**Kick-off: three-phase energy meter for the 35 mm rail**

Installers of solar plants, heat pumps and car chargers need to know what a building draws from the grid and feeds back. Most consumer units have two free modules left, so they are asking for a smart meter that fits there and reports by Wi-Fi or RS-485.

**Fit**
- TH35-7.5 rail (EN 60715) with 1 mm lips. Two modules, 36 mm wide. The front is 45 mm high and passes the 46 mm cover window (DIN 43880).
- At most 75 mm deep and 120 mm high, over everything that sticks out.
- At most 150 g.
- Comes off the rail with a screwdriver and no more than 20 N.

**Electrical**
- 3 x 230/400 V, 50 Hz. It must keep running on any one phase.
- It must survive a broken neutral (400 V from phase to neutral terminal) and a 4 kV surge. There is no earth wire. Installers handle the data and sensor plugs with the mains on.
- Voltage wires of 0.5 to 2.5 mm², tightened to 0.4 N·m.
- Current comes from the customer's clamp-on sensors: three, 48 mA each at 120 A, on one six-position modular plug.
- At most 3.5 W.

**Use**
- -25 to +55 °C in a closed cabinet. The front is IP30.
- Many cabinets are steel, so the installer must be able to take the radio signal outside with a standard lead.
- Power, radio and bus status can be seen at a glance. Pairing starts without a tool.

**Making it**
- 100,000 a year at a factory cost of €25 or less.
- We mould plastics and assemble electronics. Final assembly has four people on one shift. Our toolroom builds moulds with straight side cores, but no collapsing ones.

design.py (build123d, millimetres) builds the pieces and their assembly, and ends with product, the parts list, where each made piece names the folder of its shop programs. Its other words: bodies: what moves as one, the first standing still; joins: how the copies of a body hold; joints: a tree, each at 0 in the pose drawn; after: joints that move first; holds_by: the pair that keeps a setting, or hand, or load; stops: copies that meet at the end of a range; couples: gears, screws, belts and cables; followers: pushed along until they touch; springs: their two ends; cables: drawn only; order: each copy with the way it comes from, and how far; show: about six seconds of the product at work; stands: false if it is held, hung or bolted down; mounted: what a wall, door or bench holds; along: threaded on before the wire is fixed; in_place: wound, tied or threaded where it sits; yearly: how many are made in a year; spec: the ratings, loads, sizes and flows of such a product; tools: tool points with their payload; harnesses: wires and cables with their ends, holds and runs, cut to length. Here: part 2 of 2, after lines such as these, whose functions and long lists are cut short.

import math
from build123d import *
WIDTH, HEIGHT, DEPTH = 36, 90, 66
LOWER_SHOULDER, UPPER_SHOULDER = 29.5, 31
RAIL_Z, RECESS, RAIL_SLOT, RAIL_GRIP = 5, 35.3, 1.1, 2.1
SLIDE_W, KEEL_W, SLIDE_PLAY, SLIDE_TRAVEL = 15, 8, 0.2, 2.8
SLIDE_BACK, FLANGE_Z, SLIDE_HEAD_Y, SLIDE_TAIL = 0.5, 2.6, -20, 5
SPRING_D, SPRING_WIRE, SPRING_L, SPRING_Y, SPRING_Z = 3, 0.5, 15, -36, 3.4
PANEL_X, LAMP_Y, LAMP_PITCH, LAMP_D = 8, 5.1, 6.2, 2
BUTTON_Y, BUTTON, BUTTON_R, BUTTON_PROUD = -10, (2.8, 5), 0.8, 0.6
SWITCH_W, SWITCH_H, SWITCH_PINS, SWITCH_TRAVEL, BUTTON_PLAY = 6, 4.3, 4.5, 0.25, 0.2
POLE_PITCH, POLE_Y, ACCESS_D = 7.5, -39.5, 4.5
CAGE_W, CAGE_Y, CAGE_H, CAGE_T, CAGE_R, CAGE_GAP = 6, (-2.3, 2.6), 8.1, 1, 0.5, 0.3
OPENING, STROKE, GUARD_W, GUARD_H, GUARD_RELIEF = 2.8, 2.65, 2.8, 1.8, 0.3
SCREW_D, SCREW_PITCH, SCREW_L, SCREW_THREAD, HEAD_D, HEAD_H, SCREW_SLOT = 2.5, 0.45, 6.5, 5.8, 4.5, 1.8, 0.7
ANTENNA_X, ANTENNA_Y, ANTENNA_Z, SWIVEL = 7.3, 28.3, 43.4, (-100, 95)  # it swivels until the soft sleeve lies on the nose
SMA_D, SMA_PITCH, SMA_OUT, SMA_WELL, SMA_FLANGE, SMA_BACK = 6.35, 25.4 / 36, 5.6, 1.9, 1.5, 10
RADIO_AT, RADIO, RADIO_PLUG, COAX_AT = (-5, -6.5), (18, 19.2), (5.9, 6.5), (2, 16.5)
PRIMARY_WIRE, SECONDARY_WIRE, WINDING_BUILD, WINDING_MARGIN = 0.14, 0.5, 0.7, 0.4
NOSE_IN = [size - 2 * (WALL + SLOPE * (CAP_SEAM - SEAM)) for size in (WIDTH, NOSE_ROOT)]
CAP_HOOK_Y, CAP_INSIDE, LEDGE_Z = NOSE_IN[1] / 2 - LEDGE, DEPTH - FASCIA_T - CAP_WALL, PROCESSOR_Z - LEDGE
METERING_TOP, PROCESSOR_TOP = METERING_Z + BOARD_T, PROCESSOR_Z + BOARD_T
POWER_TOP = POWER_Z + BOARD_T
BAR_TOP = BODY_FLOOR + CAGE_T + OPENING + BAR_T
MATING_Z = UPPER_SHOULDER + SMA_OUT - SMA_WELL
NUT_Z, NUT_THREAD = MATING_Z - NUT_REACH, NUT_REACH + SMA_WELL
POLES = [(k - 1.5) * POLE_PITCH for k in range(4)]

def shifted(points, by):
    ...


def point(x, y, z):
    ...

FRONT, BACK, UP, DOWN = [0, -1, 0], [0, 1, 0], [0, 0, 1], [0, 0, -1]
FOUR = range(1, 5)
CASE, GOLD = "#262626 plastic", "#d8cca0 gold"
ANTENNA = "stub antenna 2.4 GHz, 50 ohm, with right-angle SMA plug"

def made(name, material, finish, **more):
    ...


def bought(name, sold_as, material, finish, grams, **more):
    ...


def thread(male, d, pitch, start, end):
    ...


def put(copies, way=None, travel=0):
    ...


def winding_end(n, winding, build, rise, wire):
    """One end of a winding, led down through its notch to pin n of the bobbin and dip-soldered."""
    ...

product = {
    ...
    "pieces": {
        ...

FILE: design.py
        **made("Cage", "steel C45", "zinc steel", threads=[thread(False, SCREW_D, SCREW_PITCH, CAGE_H - 2 * CAGE_T - CAGE_GAP, CAGE_H)]),
        **made("Terminal screw", "bolt steel 23MnB4", "zinc steel", threads=[thread(True, SCREW_D, SCREW_PITCH, 0, SCREW_THREAD)]),
        **made("Terminal bar", "brass C260", "tin"),
        **made("Metering board", "FR4", "green"),
        **made("Power board", "FR4", "green"),
        **made("Processor board", "FR4", "green"),
        **made("Insulating sheet", "PC V0", "black plastic"),
        **made("Bobbin", "PBT-GF30 V0", "black plastic"),
        **made("Bobbin pin", "phosphor bronze", "tin"),
        **made("Primary winding", "copper winding", "copper"),
        **made("Secondary winding", "copper winding", "yellow plastic"),
        **made("Core half", "ceramic ferrite MnZn", "dark grey"),
        **bought("Coupling nut", ANTENNA, "brass", GOLD, 1.2, threads=[thread(False, SMA_D, SMA_PITCH, 0, NUT_THREAD)]),
        **bought("Antenna elbow", ANTENNA, "brass", GOLD, 3),
        **bought("Antenna sleeve", ANTENNA, "TPE", "#1c1c1c plastic", 1.3),
        **bought("SMA socket", "SMA bulkhead socket with 1.13 mm coaxial lead and U.FL plug", "brass", GOLD, 2,
                 threads=[thread(True, SMA_D, SMA_PITCH, 0, SMA_OUT), thread(True, SMA_D, SMA_PITCH, 3.5 - SMA_BACK, -SMA_FLANGE)]),
        **bought("Lock washer", "toothed lock washer 1/4 in", "phosphor bronze", GOLD, 0.1),
        **bought("Socket nut", "SMA panel nut 1/4-36", "brass", GOLD, 0.3, threads=[thread(False, SMA_D, SMA_PITCH, 0, 1.7)]),
        **bought("CT jack", "modular jack RJ12 6P6C MJEA-660, right angle, through-hole", "PA66", "black plastic", 2),
        **bought("Bus terminal", "terminal block, 2 poles, pcb 5.00 mm, 10 mm high", "PA66", "dark grey plastic", 1.8),
        **bought("Mains socket", "pin socket 1x4, 2.54 mm pitch, 2 contacts at 7.62 mm", "PBT", "black plastic", 0.2),
        **bought("Mains header", "pin header 1x4, 2.54 mm pitch, 2 pins at 7.62 mm", "brass", "black plastic", 0.2),
        **bought("Signal socket", "pin socket 2x5, 2.54 mm pitch, 8.5 mm high", "PBT", "black plastic", 0.5),
        **bought("Signal header", "pin header 2x5, 2.54 mm pitch", "brass", "black plastic", 0.6),
        **bought("Stacking header", "board stacking pin header 2x5, 2.54 mm pitch", "brass", "black plastic", 1.5),
        **bought("Radio module", "Wi-Fi and Bluetooth module ESP32-WROOM-32UE, 16 MB, 3.3 V 0.5 W", "FR4", "nickel", 2.3),
        **bought("Switch body", "tactile switch 6 x 6 x 4.3, surface mount, 1.6 N", "pa6", "black plastic", 0.25),
        **bought("Switch plunger", "tactile switch 6 x 6 x 4.3, surface mount, 1.6 N", "pom", "grey plastic", 0.025),
    },
    "bodies": {"case": ["Base-1"], "slide": ["Rail slide-1"], "button": ["Button-1"], "plunger": ["Switch plunger-1"],
               "antenna": ["Antenna elbow-1", "Antenna sleeve-1"],
               **{f"screw {n}": [f"Terminal screw-{n}"] for n in FOUR}, **{f"cage {n}": [f"Cage-{n}"] for n in FOUR}},
    "joins": [
        ["Housing-1", "Base-1", "snap"], ["Rail slide-1", "Base-1", "snap"], ["Front cap-1", "Housing-1", "snap"],
        ["Fascia-1", "Front cap-1", "glue"], ["Light guide-1", "Front cap-1", "press"],
        *[[f"Terminal bar-{n}", "Terminal body-1", "press"] for n in FOUR],
        *[["Bobbin-1", f"Bobbin pin-{n}", "overmould"] for n in FOUR],
        *[[copy, "Metering board-1", "solder"] for copy in ["CT jack-1", "Bus terminal-1", "Mains socket-1", "Signal socket-1", *[f"Terminal bar-{n}" for n in FOUR]]],
        *[[copy, "Power board-1", "solder"] for copy in ["Mains header-1", "Signal header-1", "Stacking header-1", *[f"Bobbin pin-{n}" for n in FOUR]]],
        *[[copy, "Processor board-1", "solder"] for copy in ["Signal socket-2", "Radio module-1", "Switch body-1"]],
        # the sockets hold the pins by sprung contacts
        ["Mains header-1", "Mains socket-1", "press"], ["Signal header-1", "Signal socket-1", "press"], ["Stacking header-1", "Signal socket-2", "press"],
        ["Primary winding-1", "Bobbin-1", "glue"], ["Secondary winding-1", "Primary winding-1", "glue"],  # taped and varnished
        ["Core half-1", "Bobbin-1", "glue"], ["Core half-2", "Core half-1", "glue"],
    ],
    "joints": [
        {"name": "release", "type": "slide", "on": "case", "moves": "slide", "at": point(0, SLIDE_HEAD_Y, FLANGE_Z), "axis": DOWN, "range": [0, SLIDE_TRAVEL]},
        {"name": "press", "type": "slide", "on": "case", "moves": "button", "at": point(PANEL_X, BUTTON_Y, DEPTH), "axis": BACK, "range": [-BUTTON_PLAY, SWITCH_TRAVEL]},
        {"name": "click", "type": "slide", "on": "case", "moves": "plunger", "at": point(PANEL_X, BUTTON_Y, PROCESSOR_TOP + SWITCH_H), "axis": BACK, "range": [0, SWITCH_TRAVEL]},
        # the antenna turns while its nut is slack; tightened, the nut clamps the stem on the socket
        {"name": "swivel", "type": "hinge", "on": "case", "moves": "antenna", "at": point(ANTENNA_X, ANTENNA_Y, MATING_Z), "axis": FRONT,
         "range": list(SWIVEL), "holds_by": ["Coupling nut-1", "Antenna elbow-1"]},
        *[{"name": f"tighten {n}", "type": "hinge", "on": "case", "moves": f"screw {n}", "at": point(x, POLE_Y, METERING_TOP + BAR_TOP + SCREW_L), "axis": BACK,
           "range": [-360 * STROKE / SCREW_PITCH, 0]} for n, x in zip(FOUR, POLES)],
        *[{"name": f"clamp {n}", "type": "slide", "on": "case", "moves": f"cage {n}", "at": point(x, POLE_Y, METERING_TOP + CAGE_H), "axis": FRONT,
           "range": [-STROKE, 0]} for n, x in zip(FOUR, POLES)],
    ],
    "couples": [{"follows": f"clamp {n}", "drive": f"tighten {n}", "ratio": SCREW_PITCH / 360, "between": [f"Cage-{n}", f"Terminal screw-{n}"]} for n in FOUR],
    "followers": [{"joint": "click", "between": ["Switch plunger-1", "Button-1"], "toward": -1}],
    "stops": [
        {"joint": "release", "at": 0, "between": ["Rail slide-1", "Base-1"]}, {"joint": "release", "at": SLIDE_TRAVEL, "between": ["Rail slide-1", "Base-1"]},
        {"joint": "press", "at": -BUTTON_PLAY, "between": ["Button-1", "Front cap-1"]}, {"joint": "click", "at": SWITCH_TRAVEL, "between": ["Switch plunger-1", "Switch body-1"]},
        *[{"joint": "swivel", "at": end, "between": ["Antenna sleeve-1", "Housing-1"]} for end in SWIVEL],
        *[{"joint": f"clamp {n}", "at": -STROKE, "between": [f"Cage-{n}", "Terminal body-1"]} for n in FOUR],
        *[{"joint": f"clamp {n}", "at": 0, "between": [f"Cage-{n}", f"Terminal bar-{n}"]} for n in FOUR],
    ],
    "springs": [{"copy": "Slide spring-1", "from": ["case", point(0, SPRING_Y, SPRING_Z)], "to": ["slide", point(0, SPRING_Y + SPRING_L, SPRING_Z)]}],
    "harnesses": [{
        "name": "Antenna lead", "after": "Socket nut-1",
        "ends": {"socket": {"on": "SMA socket-1", "by": "lead", "at": point(ANTENNA_X, ANTENNA_Y, UPPER_SHOULDER - SMA_BACK), "out": BACK},
                 "radio": {"on": "Radio module-1", "by": "U.FL", "at": point(*shifted([RADIO_PLUG], RADIO_AT)[0], PROCESSOR_TOP + 2), "out": FRONT, "exit": UP, "after": "@processor"}},
        # taped into the nose before the housing goes on, so that its loop enters the power board's open corner
        "holds": {"nose": {"by": "tape", "on": "Housing-1", "at": point(COAX_AT[0], NOSE_IN[1] / 2 - 0.5, UPPER_SHOULDER + 7), "along": FRONT}},
        "runs": [["socket", 40, point((ANTENNA_X + COAX_AT[0]) / 2, (ANTENNA_Y + COAX_AT[1]) / 2, METERING_TOP + 4), point(*COAX_AT, POWER_TOP), "nose",
                  35, point(*COAX_AT, LEDGE_Z - 2), "radio"]],
        "cables": [{"kind": "coax 1.13", "d": 1.13, "from": "socket", "to": "radio"}]},
        *[winding_end(n, "Primary winding", WINDING_BUILD, WINDING_MARGIN / 2, PRIMARY_WIRE) for n in (1, 2)],
        *[winding_end(n, "Secondary winding", 2 * WINDING_BUILD, 3 * WINDING_MARGIN, SECONDARY_WIRE) for n in (3, 4)]],
    "order": [
        put("Base-1"),
        {"group": "latch", "steps": [put("Rail slide-1"), put("Slide spring-1", FRONT, 6)]},
        {"put": ["@latch"], "path": [[0, 0, 28], [0, 8, 0]]},
        {"group": "terminals", "steps": [
            # the clamps stand in a nest, drawn shut so that their guards pass over the body's floor
            put(", ".join(f"Cage-{n}" for n in FOUR)), put(", ".join(f"Terminal bar-{n}" for n in FOUR), UP, 8),
            put(", ".join(f"Terminal screw-{n}" for n in FOUR), FRONT, 6), put("Terminal body-1", DOWN, 12)]},
        {"group": "metering", "steps": [put("Metering board-1"), put("@terminals", FRONT, 6), put("CT jack-1, Bus terminal-1, Mains socket-1, Signal socket-1", FRONT, 6)]},
        put("@metering", FRONT, 15),
        put("Insulating sheet-1", FRONT, 15),
        {"group": "transformer", "steps": [
            put("Bobbin-1"), put(", ".join(f"Bobbin pin-{n}" for n in FOUR), BACK, 7),  # the pins stand in the bobbin's mould
            {"put": ["Primary winding-1"], "in_place": "wound"}, {"put": ["Secondary winding-1"], "in_place": "wound"},
            put("Core half-1", BACK, 12), put("Core half-2", FRONT, 8)]},
        {"group": "power", "steps": [put("Power board-1"), put("@transformer", FRONT, 6), put("Mains header-1, Signal header-1", BACK, 6), put("Stacking header-1", FRONT, 6)]},
        put("@power", FRONT, 18),
        {"group": "housing", "steps": [put("Housing-1"), put("SMA socket-1", FRONT, 42), put("Lock washer-1", BACK, 20), put("Socket nut-1", BACK, 20)]},
        put("@housing", FRONT, 48),
        {"group": "processor", "steps": [put("Processor board-1"), put("Radio module-1", FRONT, 5), put("Switch body-1, Switch plunger-1", FRONT, 5), put("Signal socket-2", BACK, 6)]},
        put("@processor", FRONT, 18),
        {"group": "cap", "steps": [put("Front cap-1"), put("Light guide-1, Button-1", BACK, 15)]},
        put("@cap", FRONT, 15),  # the cap lies face down, and the meter is pressed onto it
        put("Fascia-1", FRONT, 5),
        put("Coupling nut-1, Antenna elbow-1, Antenna sleeve-1", FRONT, 8),
    ],
    "show": [
        {"move": {"release": SLIDE_TRAVEL}, "seconds": 0.8}, {"move": {"release": 0}, "seconds": 0.4},
        {"move": {f"tighten {n}": -1440 for n in FOUR}, "seconds": 1.2}, {"move": {f"tighten {n}": 0 for n in FOUR}, "seconds": 1.2},
        {"move": {"press": SWITCH_TRAVEL}, "seconds": 0.4}, {"move": {"press": 0}, "seconds": 0.4}, {"light": True, "seconds": 2},
    ],
    "stands": False,
    "mounted": ["Base-1"],
    "spec": {"mates": [["Base-1", "DIN foot", point(0, 0, RAIL_Z), FRONT]], "swap": {"pull": FRONT, "grip": "Housing-1", "release": "release", "live": False, "tools": True},
             # IP30 holds for the front; the terminals' openings are IP20 and lie behind the panel's cover
             "volts": 400, "hz": 50, "watts": 3, "watts_lost": 3, "ip": 30, "size": [WIDTH, DEPTH, None], "grams": 115,
             "work": [{"drive": "press", "by": "finger", "out": "click", "travel": SWITCH_TRAVEL, "newtons": 1.6}]},
}
